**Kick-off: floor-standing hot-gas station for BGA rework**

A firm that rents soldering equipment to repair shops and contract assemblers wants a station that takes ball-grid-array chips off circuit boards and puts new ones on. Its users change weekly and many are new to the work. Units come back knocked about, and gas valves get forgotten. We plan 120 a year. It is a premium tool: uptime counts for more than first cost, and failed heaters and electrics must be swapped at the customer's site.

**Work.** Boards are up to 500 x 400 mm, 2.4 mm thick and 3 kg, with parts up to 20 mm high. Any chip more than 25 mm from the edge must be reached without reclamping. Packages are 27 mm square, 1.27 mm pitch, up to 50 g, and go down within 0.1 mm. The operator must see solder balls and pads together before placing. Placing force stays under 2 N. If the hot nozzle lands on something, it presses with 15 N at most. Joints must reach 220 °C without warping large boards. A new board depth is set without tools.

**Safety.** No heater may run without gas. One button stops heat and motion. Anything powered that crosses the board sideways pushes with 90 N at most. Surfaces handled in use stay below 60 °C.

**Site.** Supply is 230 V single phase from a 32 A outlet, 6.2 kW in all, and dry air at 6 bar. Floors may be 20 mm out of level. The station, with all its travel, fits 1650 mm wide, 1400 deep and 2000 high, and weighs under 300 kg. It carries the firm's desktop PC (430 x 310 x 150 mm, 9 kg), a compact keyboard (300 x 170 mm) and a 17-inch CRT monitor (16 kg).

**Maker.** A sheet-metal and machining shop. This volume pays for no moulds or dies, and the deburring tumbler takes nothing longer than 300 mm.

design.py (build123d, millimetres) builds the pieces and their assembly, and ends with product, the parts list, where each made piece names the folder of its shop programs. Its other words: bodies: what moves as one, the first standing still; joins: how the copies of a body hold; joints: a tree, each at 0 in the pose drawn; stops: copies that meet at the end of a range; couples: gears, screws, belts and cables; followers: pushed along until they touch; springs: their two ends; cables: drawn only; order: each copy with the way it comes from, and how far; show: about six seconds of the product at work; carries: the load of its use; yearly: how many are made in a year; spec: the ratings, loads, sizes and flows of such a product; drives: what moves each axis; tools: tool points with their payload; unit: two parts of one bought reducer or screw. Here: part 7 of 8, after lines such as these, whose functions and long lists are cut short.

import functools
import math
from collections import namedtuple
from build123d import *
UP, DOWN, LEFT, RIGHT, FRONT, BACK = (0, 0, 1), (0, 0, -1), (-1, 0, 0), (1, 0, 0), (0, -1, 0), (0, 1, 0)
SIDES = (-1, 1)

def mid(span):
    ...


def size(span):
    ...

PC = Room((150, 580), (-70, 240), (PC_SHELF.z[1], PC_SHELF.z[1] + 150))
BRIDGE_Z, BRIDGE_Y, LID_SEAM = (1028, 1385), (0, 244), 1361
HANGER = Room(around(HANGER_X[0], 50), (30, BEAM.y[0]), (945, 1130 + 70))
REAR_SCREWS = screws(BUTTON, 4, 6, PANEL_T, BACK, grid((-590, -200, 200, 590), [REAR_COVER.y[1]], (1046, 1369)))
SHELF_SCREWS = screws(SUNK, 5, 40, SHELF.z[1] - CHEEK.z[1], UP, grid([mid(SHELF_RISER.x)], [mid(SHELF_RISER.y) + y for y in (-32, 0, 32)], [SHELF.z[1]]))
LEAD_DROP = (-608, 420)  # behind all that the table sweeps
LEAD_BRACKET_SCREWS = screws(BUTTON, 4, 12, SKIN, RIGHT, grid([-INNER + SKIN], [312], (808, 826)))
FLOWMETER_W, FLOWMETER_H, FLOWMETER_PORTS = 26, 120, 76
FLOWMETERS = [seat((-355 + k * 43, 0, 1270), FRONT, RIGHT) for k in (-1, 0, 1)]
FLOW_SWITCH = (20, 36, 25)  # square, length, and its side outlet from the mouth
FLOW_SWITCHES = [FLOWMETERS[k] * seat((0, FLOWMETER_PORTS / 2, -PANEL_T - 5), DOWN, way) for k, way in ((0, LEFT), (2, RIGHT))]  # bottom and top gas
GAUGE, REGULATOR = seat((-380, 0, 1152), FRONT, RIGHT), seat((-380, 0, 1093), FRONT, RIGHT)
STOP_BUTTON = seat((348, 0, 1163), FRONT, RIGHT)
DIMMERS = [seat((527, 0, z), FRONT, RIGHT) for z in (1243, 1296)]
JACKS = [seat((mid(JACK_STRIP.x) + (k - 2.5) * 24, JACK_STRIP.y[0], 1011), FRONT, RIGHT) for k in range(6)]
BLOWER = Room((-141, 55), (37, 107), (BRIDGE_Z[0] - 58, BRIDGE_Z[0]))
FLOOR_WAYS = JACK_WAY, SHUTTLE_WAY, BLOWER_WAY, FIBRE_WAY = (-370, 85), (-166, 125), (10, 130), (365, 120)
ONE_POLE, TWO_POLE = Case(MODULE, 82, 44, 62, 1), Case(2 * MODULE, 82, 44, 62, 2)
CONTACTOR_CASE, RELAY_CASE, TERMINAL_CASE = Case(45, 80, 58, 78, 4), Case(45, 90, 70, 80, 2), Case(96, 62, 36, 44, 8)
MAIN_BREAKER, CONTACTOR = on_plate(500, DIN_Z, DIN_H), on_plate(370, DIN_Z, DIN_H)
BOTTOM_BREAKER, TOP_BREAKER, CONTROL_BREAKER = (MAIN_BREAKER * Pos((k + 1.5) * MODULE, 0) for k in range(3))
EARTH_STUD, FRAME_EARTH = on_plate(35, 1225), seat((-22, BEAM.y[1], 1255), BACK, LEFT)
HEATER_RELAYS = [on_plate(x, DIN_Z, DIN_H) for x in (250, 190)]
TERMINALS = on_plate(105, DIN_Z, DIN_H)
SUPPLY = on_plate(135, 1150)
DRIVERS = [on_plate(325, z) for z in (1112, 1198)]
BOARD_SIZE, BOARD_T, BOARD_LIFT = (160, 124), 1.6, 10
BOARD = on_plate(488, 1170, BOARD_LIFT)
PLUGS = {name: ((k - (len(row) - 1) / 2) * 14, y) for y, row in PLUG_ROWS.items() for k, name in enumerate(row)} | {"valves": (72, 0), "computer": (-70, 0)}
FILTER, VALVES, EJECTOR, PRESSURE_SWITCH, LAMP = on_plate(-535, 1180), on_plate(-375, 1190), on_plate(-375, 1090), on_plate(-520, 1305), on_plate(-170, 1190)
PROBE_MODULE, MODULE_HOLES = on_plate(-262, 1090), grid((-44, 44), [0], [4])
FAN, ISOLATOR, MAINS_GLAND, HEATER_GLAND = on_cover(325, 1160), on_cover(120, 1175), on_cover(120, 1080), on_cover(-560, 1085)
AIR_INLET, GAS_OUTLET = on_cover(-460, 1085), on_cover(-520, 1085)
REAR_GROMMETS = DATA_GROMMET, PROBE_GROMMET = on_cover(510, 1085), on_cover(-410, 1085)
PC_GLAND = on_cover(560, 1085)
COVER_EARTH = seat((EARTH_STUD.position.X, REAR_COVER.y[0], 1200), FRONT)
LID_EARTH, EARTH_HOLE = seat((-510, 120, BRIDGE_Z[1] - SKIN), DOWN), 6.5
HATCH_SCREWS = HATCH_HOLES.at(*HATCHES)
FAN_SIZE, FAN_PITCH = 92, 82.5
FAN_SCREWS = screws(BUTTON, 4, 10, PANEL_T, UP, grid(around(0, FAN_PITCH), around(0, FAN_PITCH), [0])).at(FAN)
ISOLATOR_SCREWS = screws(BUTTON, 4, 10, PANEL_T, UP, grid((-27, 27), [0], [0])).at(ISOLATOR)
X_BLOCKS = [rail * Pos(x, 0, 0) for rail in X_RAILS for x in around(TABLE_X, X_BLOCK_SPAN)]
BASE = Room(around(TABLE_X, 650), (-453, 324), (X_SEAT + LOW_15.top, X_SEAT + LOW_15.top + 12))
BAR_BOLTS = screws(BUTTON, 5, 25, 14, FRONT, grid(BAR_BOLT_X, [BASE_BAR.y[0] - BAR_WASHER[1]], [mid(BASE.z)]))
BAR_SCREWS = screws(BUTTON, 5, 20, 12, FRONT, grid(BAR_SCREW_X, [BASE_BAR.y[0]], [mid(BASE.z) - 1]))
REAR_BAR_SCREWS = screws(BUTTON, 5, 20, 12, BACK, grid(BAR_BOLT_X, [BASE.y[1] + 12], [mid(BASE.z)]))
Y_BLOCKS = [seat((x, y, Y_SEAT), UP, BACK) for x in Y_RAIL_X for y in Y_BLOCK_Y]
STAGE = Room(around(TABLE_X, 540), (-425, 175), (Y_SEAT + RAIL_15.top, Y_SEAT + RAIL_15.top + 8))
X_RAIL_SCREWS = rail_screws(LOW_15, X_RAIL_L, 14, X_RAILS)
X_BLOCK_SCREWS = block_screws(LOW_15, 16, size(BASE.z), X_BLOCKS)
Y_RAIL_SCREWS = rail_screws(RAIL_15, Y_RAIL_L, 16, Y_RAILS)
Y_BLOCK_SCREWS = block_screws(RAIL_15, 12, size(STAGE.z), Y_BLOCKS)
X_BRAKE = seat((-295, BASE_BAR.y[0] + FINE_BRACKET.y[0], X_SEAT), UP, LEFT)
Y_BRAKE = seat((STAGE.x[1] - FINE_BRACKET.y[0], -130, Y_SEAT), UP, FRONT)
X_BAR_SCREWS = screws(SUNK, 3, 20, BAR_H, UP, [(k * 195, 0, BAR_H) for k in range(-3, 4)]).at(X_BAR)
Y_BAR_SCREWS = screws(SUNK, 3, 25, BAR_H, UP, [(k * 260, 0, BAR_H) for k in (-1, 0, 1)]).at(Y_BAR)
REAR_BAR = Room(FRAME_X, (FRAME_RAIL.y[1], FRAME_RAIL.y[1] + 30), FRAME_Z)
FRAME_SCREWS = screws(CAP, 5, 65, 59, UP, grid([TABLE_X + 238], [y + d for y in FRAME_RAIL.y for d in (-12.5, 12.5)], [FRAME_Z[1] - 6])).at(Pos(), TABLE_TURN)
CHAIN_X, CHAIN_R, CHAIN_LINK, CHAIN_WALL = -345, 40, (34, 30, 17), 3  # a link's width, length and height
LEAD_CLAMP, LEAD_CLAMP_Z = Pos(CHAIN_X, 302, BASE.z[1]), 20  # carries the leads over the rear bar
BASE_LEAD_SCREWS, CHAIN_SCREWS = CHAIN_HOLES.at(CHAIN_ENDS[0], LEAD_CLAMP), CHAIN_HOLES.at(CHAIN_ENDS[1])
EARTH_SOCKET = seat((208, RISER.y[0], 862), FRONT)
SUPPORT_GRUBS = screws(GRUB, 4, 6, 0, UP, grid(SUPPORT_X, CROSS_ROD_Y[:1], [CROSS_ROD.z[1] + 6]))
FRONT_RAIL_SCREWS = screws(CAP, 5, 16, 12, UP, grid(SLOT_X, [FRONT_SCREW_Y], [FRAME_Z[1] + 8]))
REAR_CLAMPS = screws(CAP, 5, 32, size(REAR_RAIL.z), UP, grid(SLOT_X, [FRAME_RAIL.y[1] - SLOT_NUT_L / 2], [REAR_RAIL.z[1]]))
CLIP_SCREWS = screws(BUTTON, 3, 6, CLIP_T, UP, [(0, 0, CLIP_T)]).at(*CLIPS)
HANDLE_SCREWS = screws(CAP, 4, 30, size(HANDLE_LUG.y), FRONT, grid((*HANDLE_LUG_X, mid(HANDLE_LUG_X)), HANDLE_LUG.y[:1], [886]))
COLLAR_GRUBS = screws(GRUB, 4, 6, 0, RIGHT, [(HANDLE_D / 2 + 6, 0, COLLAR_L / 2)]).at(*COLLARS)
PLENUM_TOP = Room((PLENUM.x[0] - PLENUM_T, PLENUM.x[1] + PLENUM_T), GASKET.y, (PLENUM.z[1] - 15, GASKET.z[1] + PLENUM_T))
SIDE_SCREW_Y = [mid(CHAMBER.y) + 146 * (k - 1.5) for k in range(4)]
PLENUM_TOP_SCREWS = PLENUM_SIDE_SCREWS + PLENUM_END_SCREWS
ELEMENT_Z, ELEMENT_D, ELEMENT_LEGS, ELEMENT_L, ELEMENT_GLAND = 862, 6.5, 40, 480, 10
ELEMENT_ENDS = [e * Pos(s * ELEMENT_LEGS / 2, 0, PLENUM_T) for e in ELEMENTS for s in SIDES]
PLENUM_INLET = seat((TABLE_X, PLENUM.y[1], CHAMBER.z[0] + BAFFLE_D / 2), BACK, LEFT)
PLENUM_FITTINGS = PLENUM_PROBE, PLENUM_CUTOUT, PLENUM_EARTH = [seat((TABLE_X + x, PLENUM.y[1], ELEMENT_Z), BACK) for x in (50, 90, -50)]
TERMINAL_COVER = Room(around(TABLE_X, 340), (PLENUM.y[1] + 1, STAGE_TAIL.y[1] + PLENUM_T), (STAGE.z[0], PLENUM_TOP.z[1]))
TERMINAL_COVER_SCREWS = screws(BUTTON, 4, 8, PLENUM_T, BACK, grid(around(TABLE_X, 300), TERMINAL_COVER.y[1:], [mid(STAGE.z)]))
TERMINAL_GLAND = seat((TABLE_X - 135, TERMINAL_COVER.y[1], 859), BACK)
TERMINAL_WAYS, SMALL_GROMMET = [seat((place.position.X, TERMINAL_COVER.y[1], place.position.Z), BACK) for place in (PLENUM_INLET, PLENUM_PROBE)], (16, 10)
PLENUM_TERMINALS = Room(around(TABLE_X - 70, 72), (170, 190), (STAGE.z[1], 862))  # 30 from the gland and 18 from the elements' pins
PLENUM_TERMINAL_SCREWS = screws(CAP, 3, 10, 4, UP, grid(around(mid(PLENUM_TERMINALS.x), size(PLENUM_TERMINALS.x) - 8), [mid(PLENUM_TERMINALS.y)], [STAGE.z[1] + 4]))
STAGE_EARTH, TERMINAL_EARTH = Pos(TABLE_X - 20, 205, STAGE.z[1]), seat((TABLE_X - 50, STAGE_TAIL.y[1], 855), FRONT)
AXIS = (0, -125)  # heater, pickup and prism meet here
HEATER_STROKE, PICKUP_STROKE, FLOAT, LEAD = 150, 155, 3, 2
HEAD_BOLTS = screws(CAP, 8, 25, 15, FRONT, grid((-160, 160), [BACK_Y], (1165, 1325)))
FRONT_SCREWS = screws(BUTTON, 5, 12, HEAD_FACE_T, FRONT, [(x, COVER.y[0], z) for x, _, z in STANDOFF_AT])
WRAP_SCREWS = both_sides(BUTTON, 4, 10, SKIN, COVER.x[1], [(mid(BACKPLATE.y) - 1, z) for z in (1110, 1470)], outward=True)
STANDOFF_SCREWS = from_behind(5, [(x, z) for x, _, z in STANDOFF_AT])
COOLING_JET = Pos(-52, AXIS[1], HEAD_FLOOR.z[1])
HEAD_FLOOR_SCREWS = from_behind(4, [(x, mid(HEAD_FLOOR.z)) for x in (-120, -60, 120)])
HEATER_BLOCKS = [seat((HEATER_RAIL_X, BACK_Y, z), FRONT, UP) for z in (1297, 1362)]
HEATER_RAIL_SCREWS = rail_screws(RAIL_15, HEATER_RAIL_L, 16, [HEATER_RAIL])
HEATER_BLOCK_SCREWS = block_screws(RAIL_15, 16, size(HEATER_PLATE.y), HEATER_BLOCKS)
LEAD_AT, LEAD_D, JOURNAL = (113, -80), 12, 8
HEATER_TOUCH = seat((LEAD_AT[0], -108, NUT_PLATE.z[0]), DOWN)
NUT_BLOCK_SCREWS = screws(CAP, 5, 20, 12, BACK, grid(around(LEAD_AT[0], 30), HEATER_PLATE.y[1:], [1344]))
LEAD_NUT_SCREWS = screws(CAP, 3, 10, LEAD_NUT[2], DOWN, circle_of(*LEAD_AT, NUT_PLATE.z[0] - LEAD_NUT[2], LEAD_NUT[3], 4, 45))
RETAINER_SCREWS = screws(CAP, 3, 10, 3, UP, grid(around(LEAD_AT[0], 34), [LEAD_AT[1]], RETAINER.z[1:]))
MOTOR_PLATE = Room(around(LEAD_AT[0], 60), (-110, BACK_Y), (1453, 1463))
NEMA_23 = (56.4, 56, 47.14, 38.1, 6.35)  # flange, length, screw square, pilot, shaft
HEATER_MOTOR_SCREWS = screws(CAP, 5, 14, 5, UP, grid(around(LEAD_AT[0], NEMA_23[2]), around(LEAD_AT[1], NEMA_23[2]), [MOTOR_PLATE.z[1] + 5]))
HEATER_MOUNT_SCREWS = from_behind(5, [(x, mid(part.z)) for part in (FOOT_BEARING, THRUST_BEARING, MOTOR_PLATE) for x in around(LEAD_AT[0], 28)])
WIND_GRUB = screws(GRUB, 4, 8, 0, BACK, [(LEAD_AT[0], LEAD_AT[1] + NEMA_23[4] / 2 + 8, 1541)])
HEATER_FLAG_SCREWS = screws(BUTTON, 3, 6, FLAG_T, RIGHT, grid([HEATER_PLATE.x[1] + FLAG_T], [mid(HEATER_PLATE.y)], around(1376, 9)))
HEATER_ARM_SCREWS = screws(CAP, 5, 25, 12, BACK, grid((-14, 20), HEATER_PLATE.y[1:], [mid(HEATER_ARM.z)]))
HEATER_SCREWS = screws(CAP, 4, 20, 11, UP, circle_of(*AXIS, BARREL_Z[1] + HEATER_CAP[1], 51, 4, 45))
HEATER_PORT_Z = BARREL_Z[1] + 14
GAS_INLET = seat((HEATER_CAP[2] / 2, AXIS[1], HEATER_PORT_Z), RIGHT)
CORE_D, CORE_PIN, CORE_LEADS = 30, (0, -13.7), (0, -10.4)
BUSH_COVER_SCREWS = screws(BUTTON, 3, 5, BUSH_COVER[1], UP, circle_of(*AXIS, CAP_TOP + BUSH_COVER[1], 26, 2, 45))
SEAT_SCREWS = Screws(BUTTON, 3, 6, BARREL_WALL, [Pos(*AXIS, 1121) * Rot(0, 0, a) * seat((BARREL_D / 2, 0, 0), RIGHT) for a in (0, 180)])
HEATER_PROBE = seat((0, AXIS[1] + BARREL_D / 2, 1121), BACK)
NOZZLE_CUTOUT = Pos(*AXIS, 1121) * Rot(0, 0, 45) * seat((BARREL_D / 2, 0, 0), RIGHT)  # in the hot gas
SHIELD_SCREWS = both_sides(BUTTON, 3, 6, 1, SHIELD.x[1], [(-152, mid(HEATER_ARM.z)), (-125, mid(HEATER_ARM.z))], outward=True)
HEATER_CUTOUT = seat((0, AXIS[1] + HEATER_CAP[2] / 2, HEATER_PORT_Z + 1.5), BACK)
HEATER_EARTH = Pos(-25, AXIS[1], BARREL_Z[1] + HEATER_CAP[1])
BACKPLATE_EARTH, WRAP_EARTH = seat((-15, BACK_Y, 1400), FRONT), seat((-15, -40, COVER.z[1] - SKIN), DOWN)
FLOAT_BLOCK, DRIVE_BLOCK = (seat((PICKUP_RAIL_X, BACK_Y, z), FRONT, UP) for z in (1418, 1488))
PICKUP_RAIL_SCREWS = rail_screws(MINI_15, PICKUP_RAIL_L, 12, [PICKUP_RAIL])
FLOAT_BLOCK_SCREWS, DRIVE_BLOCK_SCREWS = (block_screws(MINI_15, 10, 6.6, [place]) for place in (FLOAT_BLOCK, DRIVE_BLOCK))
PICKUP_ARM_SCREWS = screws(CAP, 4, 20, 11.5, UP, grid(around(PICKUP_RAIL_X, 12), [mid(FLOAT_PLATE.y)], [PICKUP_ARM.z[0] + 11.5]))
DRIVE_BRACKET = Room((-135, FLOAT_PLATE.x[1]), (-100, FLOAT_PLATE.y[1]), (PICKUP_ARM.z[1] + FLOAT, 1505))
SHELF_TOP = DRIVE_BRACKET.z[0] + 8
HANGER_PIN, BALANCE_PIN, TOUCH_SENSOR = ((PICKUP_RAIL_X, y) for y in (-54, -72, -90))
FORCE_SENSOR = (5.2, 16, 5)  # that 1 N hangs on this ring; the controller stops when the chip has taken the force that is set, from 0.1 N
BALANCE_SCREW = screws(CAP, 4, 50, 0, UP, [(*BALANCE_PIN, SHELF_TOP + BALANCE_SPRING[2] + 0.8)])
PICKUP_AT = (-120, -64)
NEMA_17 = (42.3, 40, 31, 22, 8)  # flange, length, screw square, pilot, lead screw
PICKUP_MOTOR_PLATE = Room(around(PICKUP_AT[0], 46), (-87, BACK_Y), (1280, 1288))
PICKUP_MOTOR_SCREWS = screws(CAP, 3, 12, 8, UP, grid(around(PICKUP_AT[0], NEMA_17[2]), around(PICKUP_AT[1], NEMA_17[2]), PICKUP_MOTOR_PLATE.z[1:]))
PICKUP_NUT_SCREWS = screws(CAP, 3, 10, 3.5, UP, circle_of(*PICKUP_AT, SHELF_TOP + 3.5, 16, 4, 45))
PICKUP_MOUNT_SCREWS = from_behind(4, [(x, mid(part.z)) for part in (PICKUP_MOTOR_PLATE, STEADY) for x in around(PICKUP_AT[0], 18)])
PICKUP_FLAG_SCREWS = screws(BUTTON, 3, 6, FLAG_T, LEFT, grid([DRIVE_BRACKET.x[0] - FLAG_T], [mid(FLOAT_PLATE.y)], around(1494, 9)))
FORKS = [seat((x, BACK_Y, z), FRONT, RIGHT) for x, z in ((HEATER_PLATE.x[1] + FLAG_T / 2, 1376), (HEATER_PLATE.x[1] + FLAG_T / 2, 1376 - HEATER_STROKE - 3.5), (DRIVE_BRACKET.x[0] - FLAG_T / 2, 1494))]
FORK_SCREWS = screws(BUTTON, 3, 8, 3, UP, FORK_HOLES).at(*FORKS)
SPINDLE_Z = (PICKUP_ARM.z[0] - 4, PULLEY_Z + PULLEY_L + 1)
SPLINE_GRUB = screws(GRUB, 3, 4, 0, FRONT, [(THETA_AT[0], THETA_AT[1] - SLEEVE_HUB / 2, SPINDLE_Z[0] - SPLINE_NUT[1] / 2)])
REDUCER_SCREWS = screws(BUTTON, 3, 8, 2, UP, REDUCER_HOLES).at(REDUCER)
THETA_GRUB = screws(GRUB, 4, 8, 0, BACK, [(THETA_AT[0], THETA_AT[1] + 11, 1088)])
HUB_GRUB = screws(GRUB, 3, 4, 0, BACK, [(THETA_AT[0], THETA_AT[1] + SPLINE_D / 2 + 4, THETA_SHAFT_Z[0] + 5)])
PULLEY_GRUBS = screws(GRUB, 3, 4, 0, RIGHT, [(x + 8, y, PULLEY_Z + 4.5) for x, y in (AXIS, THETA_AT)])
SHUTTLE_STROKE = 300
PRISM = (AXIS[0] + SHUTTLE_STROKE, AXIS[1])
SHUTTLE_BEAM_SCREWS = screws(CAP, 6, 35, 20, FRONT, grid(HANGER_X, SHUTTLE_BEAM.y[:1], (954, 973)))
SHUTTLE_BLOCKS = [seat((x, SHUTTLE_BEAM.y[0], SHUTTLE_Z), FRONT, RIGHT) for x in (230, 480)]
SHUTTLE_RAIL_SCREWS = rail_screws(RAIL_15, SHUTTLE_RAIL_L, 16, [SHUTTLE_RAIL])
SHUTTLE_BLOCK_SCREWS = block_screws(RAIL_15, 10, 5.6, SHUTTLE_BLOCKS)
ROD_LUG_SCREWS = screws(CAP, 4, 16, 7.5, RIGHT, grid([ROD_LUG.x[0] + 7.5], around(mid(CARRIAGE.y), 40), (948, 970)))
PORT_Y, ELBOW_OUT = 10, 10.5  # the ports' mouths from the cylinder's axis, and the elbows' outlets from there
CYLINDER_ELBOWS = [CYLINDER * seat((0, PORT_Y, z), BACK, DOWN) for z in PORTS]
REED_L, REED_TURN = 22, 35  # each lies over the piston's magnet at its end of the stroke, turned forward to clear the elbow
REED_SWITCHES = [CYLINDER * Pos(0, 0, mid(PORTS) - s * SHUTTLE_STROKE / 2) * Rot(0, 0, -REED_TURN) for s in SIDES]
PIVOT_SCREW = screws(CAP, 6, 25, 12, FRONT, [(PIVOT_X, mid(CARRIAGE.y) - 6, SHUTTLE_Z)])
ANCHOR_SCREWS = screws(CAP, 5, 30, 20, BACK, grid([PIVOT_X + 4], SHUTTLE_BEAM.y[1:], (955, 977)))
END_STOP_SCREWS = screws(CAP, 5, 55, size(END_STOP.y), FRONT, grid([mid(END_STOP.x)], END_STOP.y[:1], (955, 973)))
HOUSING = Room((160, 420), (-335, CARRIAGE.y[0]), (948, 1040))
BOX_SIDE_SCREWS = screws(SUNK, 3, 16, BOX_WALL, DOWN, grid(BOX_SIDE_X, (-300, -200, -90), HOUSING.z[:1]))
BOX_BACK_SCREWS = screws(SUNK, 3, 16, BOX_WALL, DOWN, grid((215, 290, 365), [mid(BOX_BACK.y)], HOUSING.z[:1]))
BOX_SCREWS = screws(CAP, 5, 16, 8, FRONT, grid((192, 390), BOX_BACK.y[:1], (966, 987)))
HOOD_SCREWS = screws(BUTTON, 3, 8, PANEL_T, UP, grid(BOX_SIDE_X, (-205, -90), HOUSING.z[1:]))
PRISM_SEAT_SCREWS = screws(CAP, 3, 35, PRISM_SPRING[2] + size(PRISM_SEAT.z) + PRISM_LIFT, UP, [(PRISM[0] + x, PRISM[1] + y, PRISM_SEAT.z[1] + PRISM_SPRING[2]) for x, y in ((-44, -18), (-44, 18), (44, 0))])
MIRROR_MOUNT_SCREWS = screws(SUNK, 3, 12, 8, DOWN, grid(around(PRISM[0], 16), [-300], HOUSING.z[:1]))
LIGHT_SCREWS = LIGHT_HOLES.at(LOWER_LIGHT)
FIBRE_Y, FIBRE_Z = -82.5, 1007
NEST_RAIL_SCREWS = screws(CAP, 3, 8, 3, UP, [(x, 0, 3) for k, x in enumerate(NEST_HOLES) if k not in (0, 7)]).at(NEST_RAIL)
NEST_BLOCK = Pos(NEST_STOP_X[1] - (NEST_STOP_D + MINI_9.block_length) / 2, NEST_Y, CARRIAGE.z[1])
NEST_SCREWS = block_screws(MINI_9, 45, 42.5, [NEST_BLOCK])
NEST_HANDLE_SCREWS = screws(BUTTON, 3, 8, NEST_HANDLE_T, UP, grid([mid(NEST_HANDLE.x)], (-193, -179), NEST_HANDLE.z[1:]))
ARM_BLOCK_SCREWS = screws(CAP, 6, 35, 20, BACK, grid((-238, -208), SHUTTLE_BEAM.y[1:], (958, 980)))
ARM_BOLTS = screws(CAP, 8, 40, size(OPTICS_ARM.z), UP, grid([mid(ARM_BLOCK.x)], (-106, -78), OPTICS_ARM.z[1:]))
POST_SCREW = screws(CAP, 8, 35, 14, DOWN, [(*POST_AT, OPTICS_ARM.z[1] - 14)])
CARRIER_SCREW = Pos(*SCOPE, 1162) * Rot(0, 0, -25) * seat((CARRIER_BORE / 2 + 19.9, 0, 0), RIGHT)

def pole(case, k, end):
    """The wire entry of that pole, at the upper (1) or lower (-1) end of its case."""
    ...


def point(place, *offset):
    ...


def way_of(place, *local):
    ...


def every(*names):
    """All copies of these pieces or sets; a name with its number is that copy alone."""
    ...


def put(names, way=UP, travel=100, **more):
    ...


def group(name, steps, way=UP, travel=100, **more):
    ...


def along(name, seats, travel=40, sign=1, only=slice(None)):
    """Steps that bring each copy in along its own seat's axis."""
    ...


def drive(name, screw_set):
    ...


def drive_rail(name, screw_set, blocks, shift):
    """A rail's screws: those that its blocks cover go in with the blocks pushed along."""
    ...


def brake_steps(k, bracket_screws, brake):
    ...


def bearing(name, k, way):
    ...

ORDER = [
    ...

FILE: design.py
    # table
    put(["X rail", "X block"], UP, 60), *drive_rail("X", X_RAIL_SCREWS, X_BLOCKS, (90, 0, 0)), put("X brake bar"), *drive("X bar screw", X_BAR_SCREWS),
    *group("base", [put("Table base"), put(["Y rail", "Y block"]), *drive_rail("Y", Y_RAIL_SCREWS, Y_BLOCKS, (0, 90, 0)), put("Y brake bar"), *drive("Y bar screw", Y_BAR_SCREWS)], UP, 60), *drive("X block screw", X_BLOCK_SCREWS),
    put("Base bar-1"), put("Base bar-2", BACK), put("Bar washer", FRONT), *drive("Bar bolt", BAR_BOLTS), *drive("Bar screw", BAR_SCREWS), *drive("Rear bar screw", REAR_BAR_SCREWS), put("Y pad", UP, 30),
    put("Stage plate", UP, 60), *drive("Y block screw", Y_BLOCK_SCREWS),
    *brake_steps(1, "X bracket screw", X_BRAKE), *brake_steps(2, "Y bracket screw", Y_BRAKE),
    put("Plenum spacer", UP, 30),
    *group("plenum", [put("Plenum pan"), put("Plenum front", FRONT), put("Plenum back", BACK), put("Front lining", path=[[0, 40, 0], [0, 0, 60]]), put("Side lining"), put("Floor lining"), put("Element rest"),
                      put("Bottom element", path=[[0, -24, 0], [0, 0, 60]]), put("Element nut", BACK), *group("baffle", [put("Plenum baffle"), put("Baffle plug", FRONT)]),
                      put(["Plenum inlet", "Plenum thermocouple", "Plenum cut-out", "Plenum earth stud"], BACK), put("Plenum sensor nut", FRONT, 70)], UP, 60),
    put("Plenum washer", UP, 60), put("Plenum screw", UP, 60), put("Plenum gasket", UP, 40), put("Plenum top", UP, 40), *along("Plenum top screw", PLENUM_TOP_SCREWS),
    put(["Plenum terminals", "Stage earth stud"], UP, 40), *drive("Plenum terminal screw", PLENUM_TERMINAL_SCREWS),
    *group("terminal cover", [put("Terminal cover"), put("Terminal earth stud", FRONT, 20), put(["Lead gland-3", "Terminal grommet", "Terminal earth nut"], BACK), put("Lead gland nut-3", FRONT, 20)], BACK, 110),
    *drive("Terminal cover screw", TERMINAL_COVER_SCREWS),
    put(["Socket riser", "Riser"], UP, 50), put("Earth socket", FRONT),
    *group("board frame", [put("Board support"), put("Cross rod", RIGHT, 500), *drive("Support set screw", SUPPORT_GRUBS), put("Support pin"), put("Frame rail-1", RIGHT), put("Frame rail-2", LEFT),
                           put("Slot nut", FRONT), put("Guide nut", BACK, 150)], FRONT, 700),
    put(["Chain end-1", "Lead clamp"], UP, 40), *drive("Base chain screw", BASE_LEAD_SCREWS),
    put("Front bar", FRONT), put("Rear bar", UP, 40), *drive("Frame screw", FRAME_SCREWS), put("Chain end-2", UP, 30), *drive("Chain screw", CHAIN_SCREWS),
    put("Front board rail"), *drive("Front rail screw", FRONT_RAIL_SCREWS), put("Board clip"), *drive("Clip screw", CLIP_SCREWS), *group("rear rail", [put("Rear board rail"), put("Board plunger", BACK)], UP, 30), *along("Rear clamp", REAR_CLAMPS.seats, 35),
    *group("handle", [put("Handle rod"), put("Handle stay", RIGHT, 400), put("Probe collar-1", LEFT, 400), put("Probe collar-2", RIGHT, 400), put("Handle lug-1", LEFT), put("Handle lug-2", RIGHT), *drive("Collar set screw", COLLAR_GRUBS)], FRONT), *drive("Handle screw", HANDLE_SCREWS),
    # head, built on a bench
    *group("head", [
        put("Backplate"), put(["Cable sleeve", "Backplate earth stud"], FRONT), put(["Heater rail", "Heater block"], FRONT), *drive_rail("Heater", HEATER_RAIL_SCREWS, HEATER_BLOCKS, (0, 0, -150)), put(["Pickup rail", "Pickup block"], FRONT), *drive_rail("Pickup", PICKUP_RAIL_SCREWS, (DRIVE_BLOCK, FLOAT_BLOCK), (0, 0, -150)),
        put("Fork sensor", FRONT), *drive("Fork screw", FORK_SCREWS),
        *group("heater slide", [
            put("Heater carriage"), put(["Nut block", "Heater arm"], FRONT), *drive("Nut block screw", NUT_BLOCK_SCREWS), *drive("Heater arm screw", HEATER_ARM_SCREWS),
            put("Sensor flag", RIGHT), *drive("Heater flag screw", HEATER_FLAG_SCREWS), put("Heater spacer"),
            *group("heater", [put("Heater barrel"), put("Heater cap"), put(["Tube bush", "Heater earth stud"], UP, 30), put("Bush cover"), *drive("Bush cover screw", BUSH_COVER_SCREWS), put("Heater cut-out", BACK),
                              put("Core washer", DOWN, 150), put("Heater insulation", DOWN, 150), put("Top element", DOWN, 150), put("Nozzle seat", DOWN), put("Nozzle key", LEFT, 20)], UP, 200),
            *drive("Heater screw", HEATER_SCREWS), *drive("Seat screw", SEAT_SCREWS), put("Nozzle thermocouple", BACK), put("Nozzle cut-out", way_of(NOZZLE_CUTOUT, 0, 0, 1), 20), put("Gas inlet", RIGHT, 30), put("Heat shield", FRONT), *drive("Shield screw", SHIELD_SCREWS)], FRONT, 200),
        *drive("Heater block screw", HEATER_BLOCK_SCREWS),
        *group("heater drive", [put("Nut plate"), put(["Lead screw", "Lead nut"], DOWN, 150), *drive("Lead nut screw", LEAD_NUT_SCREWS), put("Heater touch sensor", DOWN), put("Heater spring")], DOWN, 150),
        put("Float pin", UP, 60),
        bearing("Foot bearing", 1, DOWN), *group("foot bearing", [put("Foot bearing block"), put("Heater buffer")], DOWN),
        *group("thrust bearing", [put("Thrust bearing block"), bearing("Thrust bearing", 1, UP), bearing("Thrust bearing", 2, UP), put("Bearing retainer"), *drive("Retainer screw", RETAINER_SCREWS)], UP, 160),
        put("Bearing lock nut", UP, 50), put("Coupling", UP, 50), put("Heater motor plate"), *drive("Heater mount screw", HEATER_MOUNT_SCREWS), put(["Heater motor", "Heater motor shaft"]), *drive("Heater motor screw", HEATER_MOTOR_SCREWS),
        put("Float plate", FRONT), *drive("Float block screw", FLOAT_BLOCK_SCREWS),
        *group("pickup arm", [put("Pickup arm"), *[bearing("Theta bearing", k, UP) for k in (1, 3)], put(["Bearing spacer", "Outer spacer"]), *[bearing("Theta bearing", k, UP) for k in (2, 4)], put(["Pickup spindle", "Theta sleeve"], DOWN), put("Preload spring"), put(["Large pulley", "Small pulley"]),
                              *drive("Pulley set screw", PULLEY_GRUBS), put("Vacuum swivel"), put("Tube collet", DOWN)], FRONT, 200),
        *drive("Pickup arm screw", PICKUP_ARM_SCREWS),
        *group("pickup drive", [put(["Pickup motor", "Pickup lead screw"]), put("Pickup motor plate", UP, 260), *drive("Pickup motor screw", PICKUP_MOTOR_SCREWS), put("Drive bracket", UP, 100), put("Pickup nut"),
                                *drive("Pickup nut screw", PICKUP_NUT_SCREWS), put("Pickup flag", LEFT), *drive("Pickup flag screw", PICKUP_FLAG_SCREWS), put("Touch sensor")], path=[[0, -20, 0], [-150, 0, 0]]),
        *drive("Drive block screw", DRIVE_BLOCK_SCREWS), *group("steady", [put("Screw steady"), put("Steady bush")]), *drive("Pickup mount screw", PICKUP_MOUNT_SCREWS),
        put("Belt idler"), put("Idler washer", DOWN, 20), put("Idler nut", DOWN, 20), {"put": ["Theta belt-1"], "in_place": "wound"},  # the belt goes on with the idler slack
        put("Force sensor"), put(["Hanger screw", "Balance spring"]), put("Balance washer"), *drive("Balance screw", BALANCE_SCREW), put("Balance nut", DOWN, 20),
        put(["Theta shaft", "Spline nut"], DOWN, 100), *drive("Spline set screw", SPLINE_GRUB),
        *group("head floor", [put("Head floor"), put(["Reducer case", "Reducer input", "Reducer output"]), *drive("Reducer screw", REDUCER_SCREWS), put("Cooling jet"), put("Theta knob", DOWN), *drive("Theta set screw", THETA_GRUB)], DOWN),
        *drive("Head floor screw", HEAD_FLOOR_SCREWS), *drive("Hub set screw", HUB_GRUB),
        *group("quill", [put("Pickup tube"), put("Pickup tip", DOWN)], DOWN, 400), put("Vacuum cup", DOWN),
        *group("nozzle", [put("Nozzle body"), put("Nozzle baffle", DOWN), put("Nozzle roof"), put("Nozzle collar")], DOWN), put("Nozzle screw", FRONT, 15),
        put("Cover standoff", FRONT), *drive("Standoff screw", STANDOFF_SCREWS)], FRONT, 200),
    put("Head dowel", FRONT, 40), *drive("Head bolt", HEAD_BOLTS),
    *group("head wrap", [put("Head wrap"), put("Wrap earth stud", DOWN, 20), put("Wrap earth nut")], UP, 480), *drive("Wrap screw", WRAP_SCREWS), put("Side plug", LEFT), put("Camera grommet"), put("Wind knob"), *drive("Wind set screw", WIND_GRUB), put("Head front", FRONT), *drive("Front screw", FRONT_SCREWS),
    # shuttle, built on its beam
    *group("shuttle", [
        put("Shuttle beam"), put(["Shuttle rail", "Shuttle block"], FRONT), *drive_rail("Shuttle", SHUTTLE_RAIL_SCREWS, SHUTTLE_BLOCKS, (-90, 0, 0)), put("Cylinder anchor", FRONT), *drive("Anchor screw", ANCHOR_SCREWS), put("Damper-1", RIGHT, 50), put("Damper nut-1", LEFT, 20),
        put("Shuttle carriage", FRONT), *drive("Shuttle block screw", SHUTTLE_BLOCK_SCREWS),
        *group("cylinder", [put(["Cylinder body", "Cylinder rod", "Reed switch"]), put("Speed elbow", DOWN), put("Rod nut", RIGHT), put("Rod lug", RIGHT)], DOWN),
        *drive("Pivot screw", PIVOT_SCREW), *drive("Rod lug screw", ROD_LUG_SCREWS), *group("end stop", [put("End stop"), put("Damper-2", LEFT, 50), put("Damper nut-2", RIGHT, 20)], FRONT), *drive("End stop screw", END_STOP_SCREWS),
        put(["Nest rail", "Nest block"]), *drive_rail("Nest", NEST_RAIL_SCREWS, [NEST_BLOCK], (-70, 0, 0)), put("Nest stop"), put("Arm block", FRONT), *drive("Arm block screw", ARM_BLOCK_SCREWS)], FRONT, 600),
    put("Shuttle beam screw", FRONT, 150), *[put(every("Hanger nut")[k::2], path=[[0, 15, 0], [0, 0, HANGER.z[0] - 8 - SHUTTLE_BEAM_SCREWS.seats[k].position.Z], [0, 400, 0]]) for k in (1, 0)],
    *group("optics box", [put("Housing floor"), put("Housing side"), *drive("Side screw", BOX_SIDE_SCREWS), put("Housing back"), *drive("Back screw", BOX_BACK_SCREWS), put("Polariser"),
                          *group("prism seat", [put("Prism seat"), put("Prism pivot", DOWN, 20), put("Prism jack screw", UP, 30)]), put("Prism spring"), *drive("Prism seat screw", PRISM_SEAT_SCREWS), put("Prism half-2"), put("Prism half-1"), put("Rear mirror"), put("Mirror mount"), *drive("Mirror mount screw", MIRROR_MOUNT_SCREWS), put("Turning mirror"), put("Fibre light-2", DOWN), *drive("Light screw", LIGHT_SCREWS)], FRONT, 300),
    *drive("Housing screw", BOX_SCREWS), put("Housing hood", FRONT, 300), *drive("Hood screw", HOOD_SCREWS), put(["Fibre light-1", "Hood plug"], UP, 20), put("Trim screw", FRONT),
    *group("nest riser", [put("Nest riser"), put(["Nest plunger", "Nest plunger ball"], DOWN)], UP, 40), put("Chip nest", UP, 30), *drive("Nest screw", NEST_SCREWS), put(["Nest insert", "Nest handle"], UP, 40), *drive("Nest handle screw", NEST_HANDLE_SCREWS),
    # microscope
    *group("post", [put("Optics arm"), put("Optics post"), *drive("Post screw", POST_SCREW)], UP, 40), *drive("Arm bolt", ARM_BOLTS),
    put(["Focus body", "Focus knobs", "Zoom carrier"], UP, 400), put("Post clamp", FRONT), *group("zoom", [put("Zoom body"), put("Camera coupler"), put("Coupler screw", LEFT)], UP, 400),
    put("Carrier screw", way_of(CARRIER_SCREW, 0, 0, 1), 30), put("Objective", DOWN, 20), put("Camera", UP, 150),
    # closing up
    *group("rear cover", [put("Rear cover"), put(["Hatch nut", "Fan", "Isolator", "Cover earth stud"], FRONT), put("Cover earth nut", BACK), *drive("Fan screw", FAN_SCREWS), *drive("Isolator screw", ISOLATOR_SCREWS),
                          put(["Isolator knob", "Mains gland", "PC gland", "Lead gland-1", "Bulkhead", "Gas outlet", "Rear grommet"], BACK), put(["Mains gland nut", "PC gland nut", "Lead gland nut-1", "Bulkhead nut", "Gas outlet nut"], FRONT)], BACK),
    *drive("Rear screw", REAR_SCREWS), put("Hatch", BACK), *drive("Hatch screw", HATCH_SCREWS),
    *group("lead bracket", [put("Lead bracket"), put("Lead gland-2"), put("Lead gland nut-2", DOWN)], BACK), *drive("Lead bracket screw", LEAD_BRACKET_SCREWS),
    put("Shelf riser"), put("Mouse shelf"), *drive("Shelf screw", SHELF_SCREWS), put(["Trackball case", "Trackball ball"]), put(["Monitor case", "Monitor screen"]), put("Video converter", UP, 30), put("PC", FRONT, 500), put("Keyboard", RIGHT, 200),
]

def laid(d, start, moves, end, body="frame"):
    """A run along the axes, bent at three diameters: "z1240 y" goes to z = 1240, then to the end's y."""
    corners, through = [Vector(start)], []
    for move in moves.split():
        k, to = "xyz".index(move[0]), list(corners[-1])
        to[k] = float(move[1:] or end[k])
        corners.append(Vector(to))
    for k, (a, b) in enumerate(zip(corners, corners[1:])):
        way = (b - a).normalized()
        first, last = a + way * 3 * d * (k > 0), b - way * 3 * d * (k < len(corners) - 2)
        through += [[body, [round(v, 2) for v in p], [round(v) for v in way]] for p in ([first, last] if (last - first).length > 0.5 else [first])]
    return through


def hung(body, *spots):
    """A free run through (point, direction)."""
    return [[body, list(p), list(way)] for p, way in spots]


def cable(d, finish, *runs):
    return {"d": d, "finish": finish + " rubber", "through": [spot for run in runs for spot in run]}


def wire(d, finish, start, moves, end):
    return cable(d, finish, laid(d, start, moves, end))


def twin(finishes, lead):
    """Two single cores side by side, along the way of one lead."""
    return [cable(lead["d"] / 2, finish, [[body, [round(v + s * lead["d"] / 6, 2) for v in p], way] for body, p, way in lead["through"]]) for s, finish in zip(SIDES, finishes)]


def plug(name, aside=0):
    return point(BOARD, PLUGS[name][0] + aside, PLUGS[name][1], BOARD_T + 7)


def upper(place, case, k=0):
    return point(place, *pole(case, k, 1))


def lower(place, case, k=0):
    return point(place, *pole(case, k, -1))


def valve(k, y=-10):
    return point(VALVES, 24 * k - 48, y, 63)


def meter(k, end):
    return point(FLOWMETERS[k], 0, end * FLOWMETER_PORTS / 2, -14)


def probe_input(k):
    return point(PROBE_MODULE, 8 * k - 28, -10, 28)


def pc_socket(x, z):
    return ((PC.x[1] - x, PC.y[1], PC.z[0] + z), BACK)


def element_end(k):
    return point(ELEMENT_ENDS[k], 0, 0, 19)


def plenum_terminal(k, face):
    """Neutral, live, and three bridged poles for earth."""
    return (mid(PLENUM_TERMINALS.x) + 11 * (k - 2), mid(PLENUM_TERMINALS.y) + face * size(PLENUM_TERMINALS.y) / 2, STAGE.z[1] + 16)


def flow_outlet(k):
    return point(FLOW_SWITCHES[k], FLOW_SWITCH[0] / 2, 0, FLOW_SWITCH[2])


def jack_lead(k, dx, dy, moves):
    way = (JACK_WAY[0] + dx, JACK_WAY[1] + dy, BRIDGE_Z[0] - 2)
    return cable(2.5, "#b09020", hung("frame", (point(JACKS[k], 0, 0, -18), BACK)), laid(2.5, way, moves, probe_input(7 - k)))


def shuttle_lead(d, finish, spots, dx, moves, end):
    """From the cylinder along its channel, under the beam and up into the bridge."""
    x, y = SHUTTLE_WAY[0] + dx, spots[-1][0][1]
    return cable(d, finish, hung("frame", *spots), laid(d, (x + 3 * d + 2, y, 941), f"x{x} y{SHUTTLE_WAY[1]} " + moves, end))


def fibre(k, moves, end_z):
    z, way = FIBRE_Z + 2.5 * SIDES[k], (FIBRE_WAY[0] + 3 * SIDES[k], FIBRE_WAY[1], BRIDGE_Z[0] - 2)
    return cable(4, "black", laid(4, point(LAMP, 25 * SIDES[k], -72, 36), moves, way), laid(4, (FIBRE_WAY[0] + SHUTTLE_STROKE / 2, -8, z), "y-22 x y z", (PRISM[0], FIBRE_Y, end_z), "shuttle"))


def table_lead(k, aside, drop, way_in):
    """Down from the bracket, in a loop behind the stand, through the clamp on the base, round the chain's bend, and along the terminal cover."""
    x, y, low = CHAIN_X + aside, mid(REAR_BAR.y), BASE.z[1] + CHAIN_WALL + 6
    clamp, (x_in, y_in, z_in), behind_cover = LEAD_CLAMP.position + (aside, 20, LEAD_CLAMP_Z), way_in, TERMINAL_COVER.y[1] + 60 + 13 * k
    return [*hung("frame", ((LEAD_DROP[0], drop, 520), DOWN), ((-470, drop, 330), RIGHT)),
            *hung("x stage", ((x, clamp.Y + 60, 740), UP), ((x, clamp.Y + 60, clamp.Z - 45), UP), ((x, clamp.Y + 15, clamp.Z), FRONT), ((x, clamp.Y - 20, clamp.Z), FRONT), ((x, y + 40, low), FRONT), ((x, y - 20, low), FRONT)),
            *hung("y stage", ((x, y - 20, low + 2 * CHAIN_R), BACK), ((x, y + 50, low + 2 * CHAIN_R), BACK), ((x + 70, behind_cover, 880), RIGHT), ((x_in - 36, behind_cover, z_in), RIGHT), ((x_in, y_in + 22, z_in), FRONT))]


# Supplies: mains 230 V 32 A from the wall cord, through isolator and main breaker, with its 30 mA residual-current trip, to a busbar; 24 V 8.8 A from the power supply; air or nitrogen at 6 bar from a bulkhead.
# Bottom elements 4 x 1000 W, 17.4 A: 20 A breaker, contactor pole 2, relay 1, the black table lead, plenum cut-out.
# Terminal row: 0 to 2 bridged, for power supply, PC and illuminator; 3 top heater; 4 bottom heater; 5 neutral; 6 and 7 earth. Each cord takes neutral and earth from its column's tiers.
# Top element 1600 W, 7 A: 10 A breaker, contactor pole 1, relay 2, the white glass-fibre lead. Power supply, illuminator and PC, with the monitor on its outlet, 2.6 A: 6 A breaker.
# Heater motor 2.8 A and pickup motor 1.7 A: a 4.2 A driver each, fed through contactor pole 3; step and direction come from the PC over the interface board. The screws need no brake.
# Stop button and the top heater's two cut-outs lie in series with the contactor's coil, 0.2 A, and with both coils of the shuttle valve, 0.13 A. Any of them drops heaters and motors, and the valve
# springs to its middle and exhausts both ends of the cylinder, as it does when the mains fail. PC, fan and gas stay on. The PC senses this, and nothing restarts by itself.
# Each heater relay takes its input through the flow switch behind that heater's needle valve, so no heater runs without gas unless its relay fails closed.
# Interface board, 24 V 2 A: six valve coils, two relay inputs, blower 0.5 A and fan; three forks, two touch sensors, force sensor, two reeds, pressure and vacuum switch go to the PC's inputs.
# Six board probes and the nozzle and plenum thermocouples: probe module, RS-485 over the interface board. Dimmers: illuminator. Camera and video converter take 12 V from the PC in their leads.
# Gear plate, frame, rear cover, lid, backplate, head wrap, top heater, stage, plenum and terminal cover each have an earth stud and wire. Signal leads have several cores; ties and ducts are left out
LOOP_X, HEATER_LOOP_Z, PICKUP_LOOP_Z = 135, HEATER_PORT_Z - HEATER_STROKE / 2, 1510 - PICKUP_STROKE / 2  # the fixed ends of the loops lie at half stroke
# The vacuum hose is tied to the touch sensor on the drive bracket; only a short arch reaches the floating arm, so that the loop cannot weigh on the chip
HOSE_TIE, HOSE_Z, HOSE_ARCH = (TOUCH_SENSOR[0], TOUCH_SENSOR[1] - 9, SHELF_TOP + 18), SHELF_TOP + 3, 1516
CABLES = [
    # mains
    cable(14, "black", hung("frame", ((640, 520, 7), FRONT), ((600, 390, 300), UP), ((585, 372, 900), UP), ((330, 345, 1075), LEFT)), laid(14, point(MAINS_GLAND, 0, 0, 22), "y z", point(ISOLATOR, 0, -25, -43.5))),
    wire(5, "brown", point(ISOLATOR, 0, 25, -43.5), "z1240 y236 x y z", lower(MAIN_BREAKER, TWO_POLE, 1)),
    wire(5, "blue", point(ISOLATOR, -16, 25, -43.5), "z1240 y152 x y z", lower(MAIN_BREAKER, TWO_POLE, 0)),
    wire(5, "green", point(ISOLATOR, 16, 25, -43.5), "z1256 y236 x44 z1344 x y z", upper(TERMINALS, TERMINAL_CASE, 6)),
    wire(4, "green", upper(TERMINALS, TERMINAL_CASE, 7), "z1344 y204 z x y", point(EARTH_STUD, 0, 0, 10)),
    cable(4, "green", hung("frame", (point(EARTH_STUD, 0, -2, 10), (0, 1, -0.4)), (point(COVER_EARTH, 0, 0, 10), BACK))),
    cable(4, "green", hung("frame", (point(EARTH_STUD, 2, 0, 10), (-0.3, 1, 0)), (point(FRAME_EARTH, 0, 0, 30), FRONT), (point(FRAME_EARTH, 0, 0, 10), FRONT))),
    wire(2.5, "green", point(LID_EARTH, 0, 0, 10), "z1364 x-46 y158 z x y", point(FRAME_EARTH, 0, 0, 10)),
    wire(2.5, "green", lower(TERMINALS, TERMINAL_CASE, 7), "z1248 y202 x z1319 y-50 z y", point(BACKPLATE_EARTH, 0, 0, 10)),
    wire(2.5, "green", point(BACKPLATE_EARTH, 0, 0, 10), "y z", point(WRAP_EARTH, 0, 0, 10)),
    wire(5, "blue", upper(MAIN_BREAKER, TWO_POLE, 0), "z1372 y216 x y z", upper(TERMINALS, TERMINAL_CASE, 5)),
    wire(4, "brown", lower(BOTTOM_BREAKER, ONE_POLE), "z1244 y160 x y z", lower(CONTACTOR, CONTACTOR_CASE, 1)),
    wire(3, "brown", lower(TOP_BREAKER, ONE_POLE), "z1248 y164 x y z", lower(CONTACTOR, CONTACTOR_CASE, 0)),
    wire(4, "brown", upper(CONTACTOR, CONTACTOR_CASE, 1), "z1356 y236 x y z", upper(HEATER_RELAYS[0], RELAY_CASE)),
    wire(3, "brown", upper(CONTACTOR, CONTACTOR_CASE, 0), "z1352 y236 x y z", upper(HEATER_RELAYS[1], RELAY_CASE)),
    wire(4, "brown", upper(HEATER_RELAYS[0], RELAY_CASE, 1), "z1364 x y z", upper(TERMINALS, TERMINAL_CASE, 4)),
    wire(3, "brown", upper(HEATER_RELAYS[1], RELAY_CASE, 1), "z1360 x132 z1340 y x z", upper(TERMINALS, TERMINAL_CASE, 3)),
    wire(3, "brown", lower(CONTROL_BREAKER, ONE_POLE), "z1248 y208 x300 z1348 y x z", upper(TERMINALS, TERMINAL_CASE, 0)),
    wire(6, "black", lower(TERMINALS, TERMINAL_CASE, 0), "z1240 y220 x z y", point(SUPPLY, -99, 38, 16)),
    wire(6, "black", lower(TERMINALS, TERMINAL_CASE, 2), "z1248 y236 x z1284 y z", point(LAMP, -40, 60, 36)),
    cable(6, "black", laid(6, lower(TERMINALS, TERMINAL_CASE, 1), "z1248 y220 x z y", point(PC_GLAND, 0, 0, 22)), hung("frame", ((605, 345, 960), DOWN), ((668, 345, 600), DOWN), ((630, 270, 250), LEFT), (pc_socket(40, 120)[0], FRONT))),

    cable(6, "white", laid(6, lower(TERMINALS, TERMINAL_CASE, 3), "z1248 y216 z1352 y136 x0 z1308 y-68 x84 y x168 z x", (LOOP_X, -165, HEATER_LOOP_Z)),
          laid(6, (30, -165, HEATER_PORT_Z), "x y", (0, AXIS[1] + CORE_LEADS[1], HEATER_PORT_Z), "heater")),
    cable(2.5, "green", laid(2.5, lower(TERMINALS, TERMINAL_CASE, 6), "z1256 y156 x-16 z1308 y140 x10 y-56 z1276 y x144 z x", (LOOP_X, -150, HEATER_LOOP_Z)), laid(2.5, (50, -150, HEATER_PORT_Z + 16), "x y z", point(HEATER_EARTH, 0, 0, 10), "heater")),
    cable(10, "black", laid(10, lower(TERMINALS, TERMINAL_CASE, 4), "z1232 x28 z1292 x-448 z x y", point(HEATER_GLAND, 0, 0, 22)), hung("frame", ((-604, 410, 980), DOWN), ((*LEAD_DROP, 832), DOWN), ((*LEAD_DROP, 795), DOWN)),
          table_lead(0, 8, LEAD_DROP[1], point(TERMINAL_GLAND)), hung("y stage", (point(TERMINAL_GLAND, 0, 0, -12), FRONT))),
    *[cable(3, finish, hung("y stage", (point(TERMINAL_GLAND, 0, 0, -12), FRONT), (plenum_terminal(k, 1), FRONT))) for k, finish in enumerate(("blue", "white", "green"))],
    cable(3, "white", hung("y stage", (plenum_terminal(1, -1), FRONT), ((-100, 160, 853), RIGHT), ((20, 160, 853), RIGHT), (point(PLENUM_CUTOUT, 0, 0, 14), FRONT))),
    cable(3, "white", hung("y stage", (point(PLENUM_CUTOUT, -4, 0, 14), BACK), (element_end(7), RIGHT))),
    cable(3, "blue", hung("y stage", (plenum_terminal(0, -1), FRONT), (element_end(0), LEFT))),
    cable(3, "green", hung("y stage", (plenum_terminal(3, -1), FRONT), (point(PLENUM_EARTH, 0, 0, 10), FRONT))),
    cable(3, "green", hung("y stage", (plenum_terminal(3, 1), BACK), (point(TERMINAL_EARTH, 0, 0, 10), BACK))),
    cable(3, "green", hung("y stage", (plenum_terminal(4, 1), BACK), (point(STAGE_EARTH, 0, 0, 10), (1, 0, -0.3)))),
    cable(2.5, "green", laid(2.5, point(EARTH_SOCKET, 0, 0, -8), "y x", (PLENUM_TOP.x[1] + 2.4, SIDE_SCREW_Y[0], EARTH_SOCKET.position.Z), "y stage")),
    *[cable(3, ("blue", "white")[k % 2], laid(3, element_end(k), f"z{ELEMENT_Z + 10 * SIDES[k % 2]} x z", element_end(k + 2), "y stage")) for k in range(6)],
    # 24 V, stop circuit and drives
    wire(4, "red", point(SUPPLY, -99, -19, 16), "y180 x268 z1156 x z y", plug("supply")),
    wire(4, "red", point(SUPPLY, -99, 0, 16), "y x z", lower(CONTACTOR, CONTACTOR_CASE, 3)),
    wire(4, "red", upper(CONTACTOR, CONTACTOR_CASE, 3), "z1352 y228 x y204 z y", point(DRIVERS[1], 4, 30, 43)),
    wire(4, "red", point(DRIVERS[1], 14, 30, 43), "y212 x348 z x y", point(DRIVERS[0], 4, 30, 43)),
    wire(4, "black", point(SUPPLY, -99, 19, 16), "y204 x z y", point(DRIVERS[1], 23.5, 30, 43)),
    wire(4, "black", point(SUPPLY, -99, -38, 16), "y204 x z y", point(DRIVERS[0], 23.5, 30, 43)),
    *twin(("red", "red"), wire(4, "grey", plug("stop"), "y188 z1060 y76 z x y", point(STOP_BUTTON, 0, 0, -47))),
    wire(2, "red", plug("contactor", -2.5), "y184 z1252 x396 z1344 x y z", upper(CONTACTOR, CONTACTOR_CASE, 2)),
    wire(2, "black", plug("contactor", 2.5), "y184 z1208 x y z", lower(CONTACTOR, CONTACTOR_CASE, 2)),
    *twin(("white", "white"), cable(3, "grey", laid(3, plug("cut-out"), "y188 x468 z1248 y156 x-28 z1298 y28 x-10 y-28 x20 y x148 z x", (LOOP_X, -141, HEATER_LOOP_Z)), laid(3, (60, -141, 1276), "x40 y-74 z x y", point(HEATER_CUTOUT, 0, 0, 14), "heater"))),
    *twin(("white", "white"), cable(3, "grey", laid(3, point(HEATER_CUTOUT, 0, -4, 14), "y x z", (38, -84, 1140), "heater"), hung("heater", (point(NOZZLE_CUTOUT, 0, 0, 14), (-1, -1, -1))))),
    wire(3, "grey", plug("heater driver"), "y204 z1248 x z y", point(DRIVERS[1], -25, 30, 43)),
    wire(3, "grey", plug("pickup driver"), "y204 x z y", point(DRIVERS[0], -25, 30, 43)),
    wire(5, "black", point(DRIVERS[1], 33, 30, 43), "y208 z1372 y28 x0 z1328 y-24 z y-132 x y", (LEAD_AT[0], LEAD_AT[1] - NEMA_23[0] / 2 - 7, MOTOR_PLATE.z[1] + NEMA_23[1] - 9)),
    wire(5, "black", point(DRIVERS[0], 33, 30, 43), "y212 x-20 z1112 y12 z1308 y-70 z x-88 y-108 x y", (PICKUP_AT[0], PICKUP_AT[1] - NEMA_17[0] / 2 - 7, PICKUP_MOTOR_PLATE.z[0] - NEMA_17[1] + 6.5)),
    wire(3, "grey", plug("bottom relay"), "y z1232 x z", lower(HEATER_RELAYS[0], RELAY_CASE)),
    wire(3, "grey", plug("top relay"), "y236 x y z", lower(HEATER_RELAYS[1], RELAY_CASE)),
    wire(5, "grey", plug("valves"), "y z1204 x52 z1288 x z", point(VALVES, -24, 70, 41)),
    wire(3, "grey", plug("shuttle valve", -1.5), "y176 z1056 y208 x-300 z1272 y x z", point(VALVES, -48, 70, 41)),
    wire(3, "grey", plug("shuttle valve", 1.5), "y176 z1072 y212 x-296 z1108 y x z", point(VALVES, -48, -70, 41)),
    *twin(("red", "red"), wire(3, "grey", plug("top flow"), "y180 z1062 x-244 y56 z x y", point(FLOW_SWITCHES[1], 0, 0, FLOW_SWITCH[1]))),
    *twin(("red", "red"), wire(3, "grey", plug("bottom flow"), "y190 z1052 x-430 y64 z x y", point(FLOW_SWITCHES[0], 0, 0, FLOW_SWITCH[1]))),
    *twin(("red", "black"), wire(3, "grey", plug("fan"), "y196 z1156 y z x", point(FAN, -FAN_SIZE / 2, -25, -14))),
    wire(3, "grey", plug("blower"), "y180 z1048 x y130 z y", (BLOWER_WAY[0], BLOWER.y[1], 1000)),
    # sensors
    wire(3, "grey", plug("heater home"), "y176 z1252 x340 z1348 y136 z1318 x10 y z1412 x152 z x", point(FORKS[0], 6.25, 0, 9)),
    wire(3, "grey", plug("heater low"), "y176 z1248 y152 x0 z1352 y124 z1318 y-64 x88 z1143 x152 y z x", point(FORKS[1], 6.25, 0, 9)),
    wire(3, "grey", plug("pickup home"), "y180 z1240 y160 x144 z1260 x-30 z1318 y z1524 x-152 z x", point(FORKS[2], -6.25, 0, 9)),
    cable(3, "grey", laid(3, plug("touch"), "y208 x-20 z1328 y z1360 x60 z x", (50, TOUCH_SENSOR[1], PICKUP_LOOP_Z)), laid(3, (-50, TOUCH_SENSOR[1], 1503), "x z", (*TOUCH_SENSOR, SHELF_TOP + 18), "pickup")),
    cable(3, "grey", laid(3, plug("force"), "y176 z1086 x536 y204 x-46 z1326 x-26 y-80 z1382 x66 z x", (50, -80, PICKUP_LOOP_Z)), laid(3, (-30, -80, SHELF_TOP + 2.5), "x-42 y x", (HANGER_PIN[0] + FORCE_SENSOR[1] / 2, HANGER_PIN[1], SHELF_TOP + 2.5), "pickup")),
    cable(3, "grey", laid(3, plug("heater touch"), "y176 z1036 y222 x-16 z1332 y-30 x6 z1410 x164 z y", (164, -52, 1220)), laid(3, (164, -88, 1295), "y x z", point(HEATER_TOUCH, 0, 0, 18), "heater drive")),
    wire(3, "grey", plug("pressure"), "y196 x160 z1372 y x z", point(PRESSURE_SWITCH, 0, 15, 20)),
    wire(3, "grey", plug("vacuum"), "y176 z1036 x y196 z y", point(EJECTOR, 0, 0, 38)),
    wire(3, "grey", plug("probes"), "y188 x28 z x y", point(PROBE_MODULE, 0, 10, 28)),
    shuttle_lead(2.5, "grey", [(point(REED_SWITCHES[0], 0, 15, -REED_L / 2), LEFT), ((120, -55, 943), LEFT)], -6.5, "z1048 x y188 z y", plug("parked")),
    shuttle_lead(2.5, "grey", [(point(REED_SWITCHES[1], 0, 15, -REED_L / 2), LEFT), ((-128, -51.5, 943), LEFT)], -3.5, "z1044 y188 x z y", plug("viewing")),
    cable(3, "#b09020", laid(3, probe_input(0), "y196 z1296 x-20 z1318 y-68 x88 y x144 z x", (LOOP_X, -133, HEATER_LOOP_Z)), laid(3, (70, -133, HEATER_PORT_Z - 10), "x46 y-76 z x y", point(HEATER_PROBE, 0, 0, 14), "heater")),
    cable(3, "#b09020", laid(3, probe_input(1), "y192 z1104 x z y", point(PROBE_GROMMET, 0, 0, 4)), hung("frame", ((-600, 456, 980), DOWN), ((LEAD_DROP[0], 460, 810), DOWN)), table_lead(2, -11, 460, point(TERMINAL_WAYS[1])),
          hung("y stage", (point(PLENUM_PROBE, 0, 0, 16), FRONT))),
    jack_lead(5, 5, -3, "z1040 y64 z1056 y188 x z y"), jack_lead(4, 5, 3, "z1048 y184 x z y"), jack_lead(3, 0, 6, "z1060 x y184 z y"),
    jack_lead(2, 0, -6, "z1044 x-348 y152 z1064 x y184 z y"), jack_lead(1, -5, 3, "z1052 x y184 z y"), jack_lead(0, -5, -3, "z1048 x y184 z y"),
    wire(3, "grey", point(DIMMERS[0], 0, 0, -10), "y76 z1292 x-56 y156 x z1260 y z", point(LAMP, 10, 60, 36)),
    wire(3, "grey", point(DIMMERS[1], 0, 0, -10), "y132 x-24 y152 z1264 x y z", point(LAMP, 30, 60, 36)),
    cable(8, "black", hung("frame", ((-640, 520, 4), FRONT), ((-636, 420, 300), UP), ((-650, 410, 900), UP), ((-560, 400, 1090), (1, -0.3, 0.2)), (point(AIR_INLET, 0, 0, 17), FRONT))),
    wire(8, "blue", point(AIR_INLET, 0, 0, -14), "y188 z y236 x-580 y x", point(FILTER, 21, 26, 26)),
    wire(8, "blue", point(FILTER, -21, 26, 26), "x-476 y224 z1040 y z x", point(REGULATOR, -20, 0, -35)),
    wire(8, "blue", point(REGULATOR, 20, 0, -35), "x-336 z1040 y x-424 z1112 x z", point(VALVES, -30, -40, 15)),
    wire(4, "blue", point(REGULATOR, 0, 0, -50), "y66 z y", point(GAUGE, 0, 0, -34)),
    wire(6, "blue", point(VALVES, 30, -40, 15), "z1132 y208 x z y", point(PRESSURE_SWITCH, 0, 0, 42)),
    wire(6, "blue", valve(1), "y236 z1356 y72 x z y", meter(2, -1)), wire(6, "blue", valve(2), "y236 x-412 z1352 x y72 z y", meter(1, -1)), wire(6, "blue", valve(3), "y236 z1060 x-436 y72 z x y", meter(0, -1)),
    cable(6, "white", laid(6, flow_outlet(1), "x-10 y-40 z1268 y-88 x28 y x156 z x", (LOOP_X, AXIS[1], HEATER_LOOP_Z)), hung("heater", (point(GAS_INLET, 0, 0, 17), LEFT))),
    wire(6, "blue", meter(1, 1), "y32 z1372 x-10 z1318 y-52 z1276 x y z", point(COOLING_JET, 0, 0, 17)),
    wire(8, "blue", flow_outlet(0), "x-458 z1128 y84 z1035 y206 x z y", point(GAS_OUTLET, 0, 0, -14)),
    cable(8, "black", hung("frame", (point(GAS_OUTLET, 0, 0, 17), BACK), ((-602, 440, 980), DOWN), ((LEAD_DROP[0], 448, 810), DOWN)), table_lead(1, -3, 448, point(TERMINAL_WAYS[0])), hung("y stage", (point(PLENUM_INLET, 0, 0, 17), FRONT))),
    wire(6, "blue", valve(4), "y232 z1144 y172 x-360 y208 z x y", point(EJECTOR, 24, 0, 38)),
    cable(4, "white", laid(4, point(EJECTOR, -24, 0, 38), "y200 x-312 z1352 y12 x-10 z1328 y-72 z x80 y x", (66, HOSE_TIE[1], HOSE_Z - PICKUP_STROKE / 2)), laid(4, (DRIVE_BRACKET.x[1], HOSE_TIE[1], HOSE_Z), "x z", HOSE_TIE, "pickup"),
          hung("float", ((mid((HOSE_TIE[0], AXIS[0])), mid((HOSE_TIE[1], AXIS[1])), HOSE_ARCH), (AXIS[0] - HOSE_TIE[0], AXIS[1] - HOSE_TIE[1], 0)), ((*AXIS, SPINDLE_Z[1] + 17), DOWN))),
    shuttle_lead(4, "white", [(point(CYLINDER_ELBOWS[0], 19, 0, ELBOW_OUT), LEFT), ((130, -33, 942), LEFT)], 5, "z1040 y236 x z y", valve(0)),
    shuttle_lead(4, "white", [(point(CYLINDER_ELBOWS[1], 19, 0, ELBOW_OUT), LEFT)], 0.5, "z1048 y236 z x y", valve(0, 10)),
    fibre(0, "z1040 x y z", HOUSING.z[0]), fibre(1, "z1040 y x z", HOUSING.z[1]),
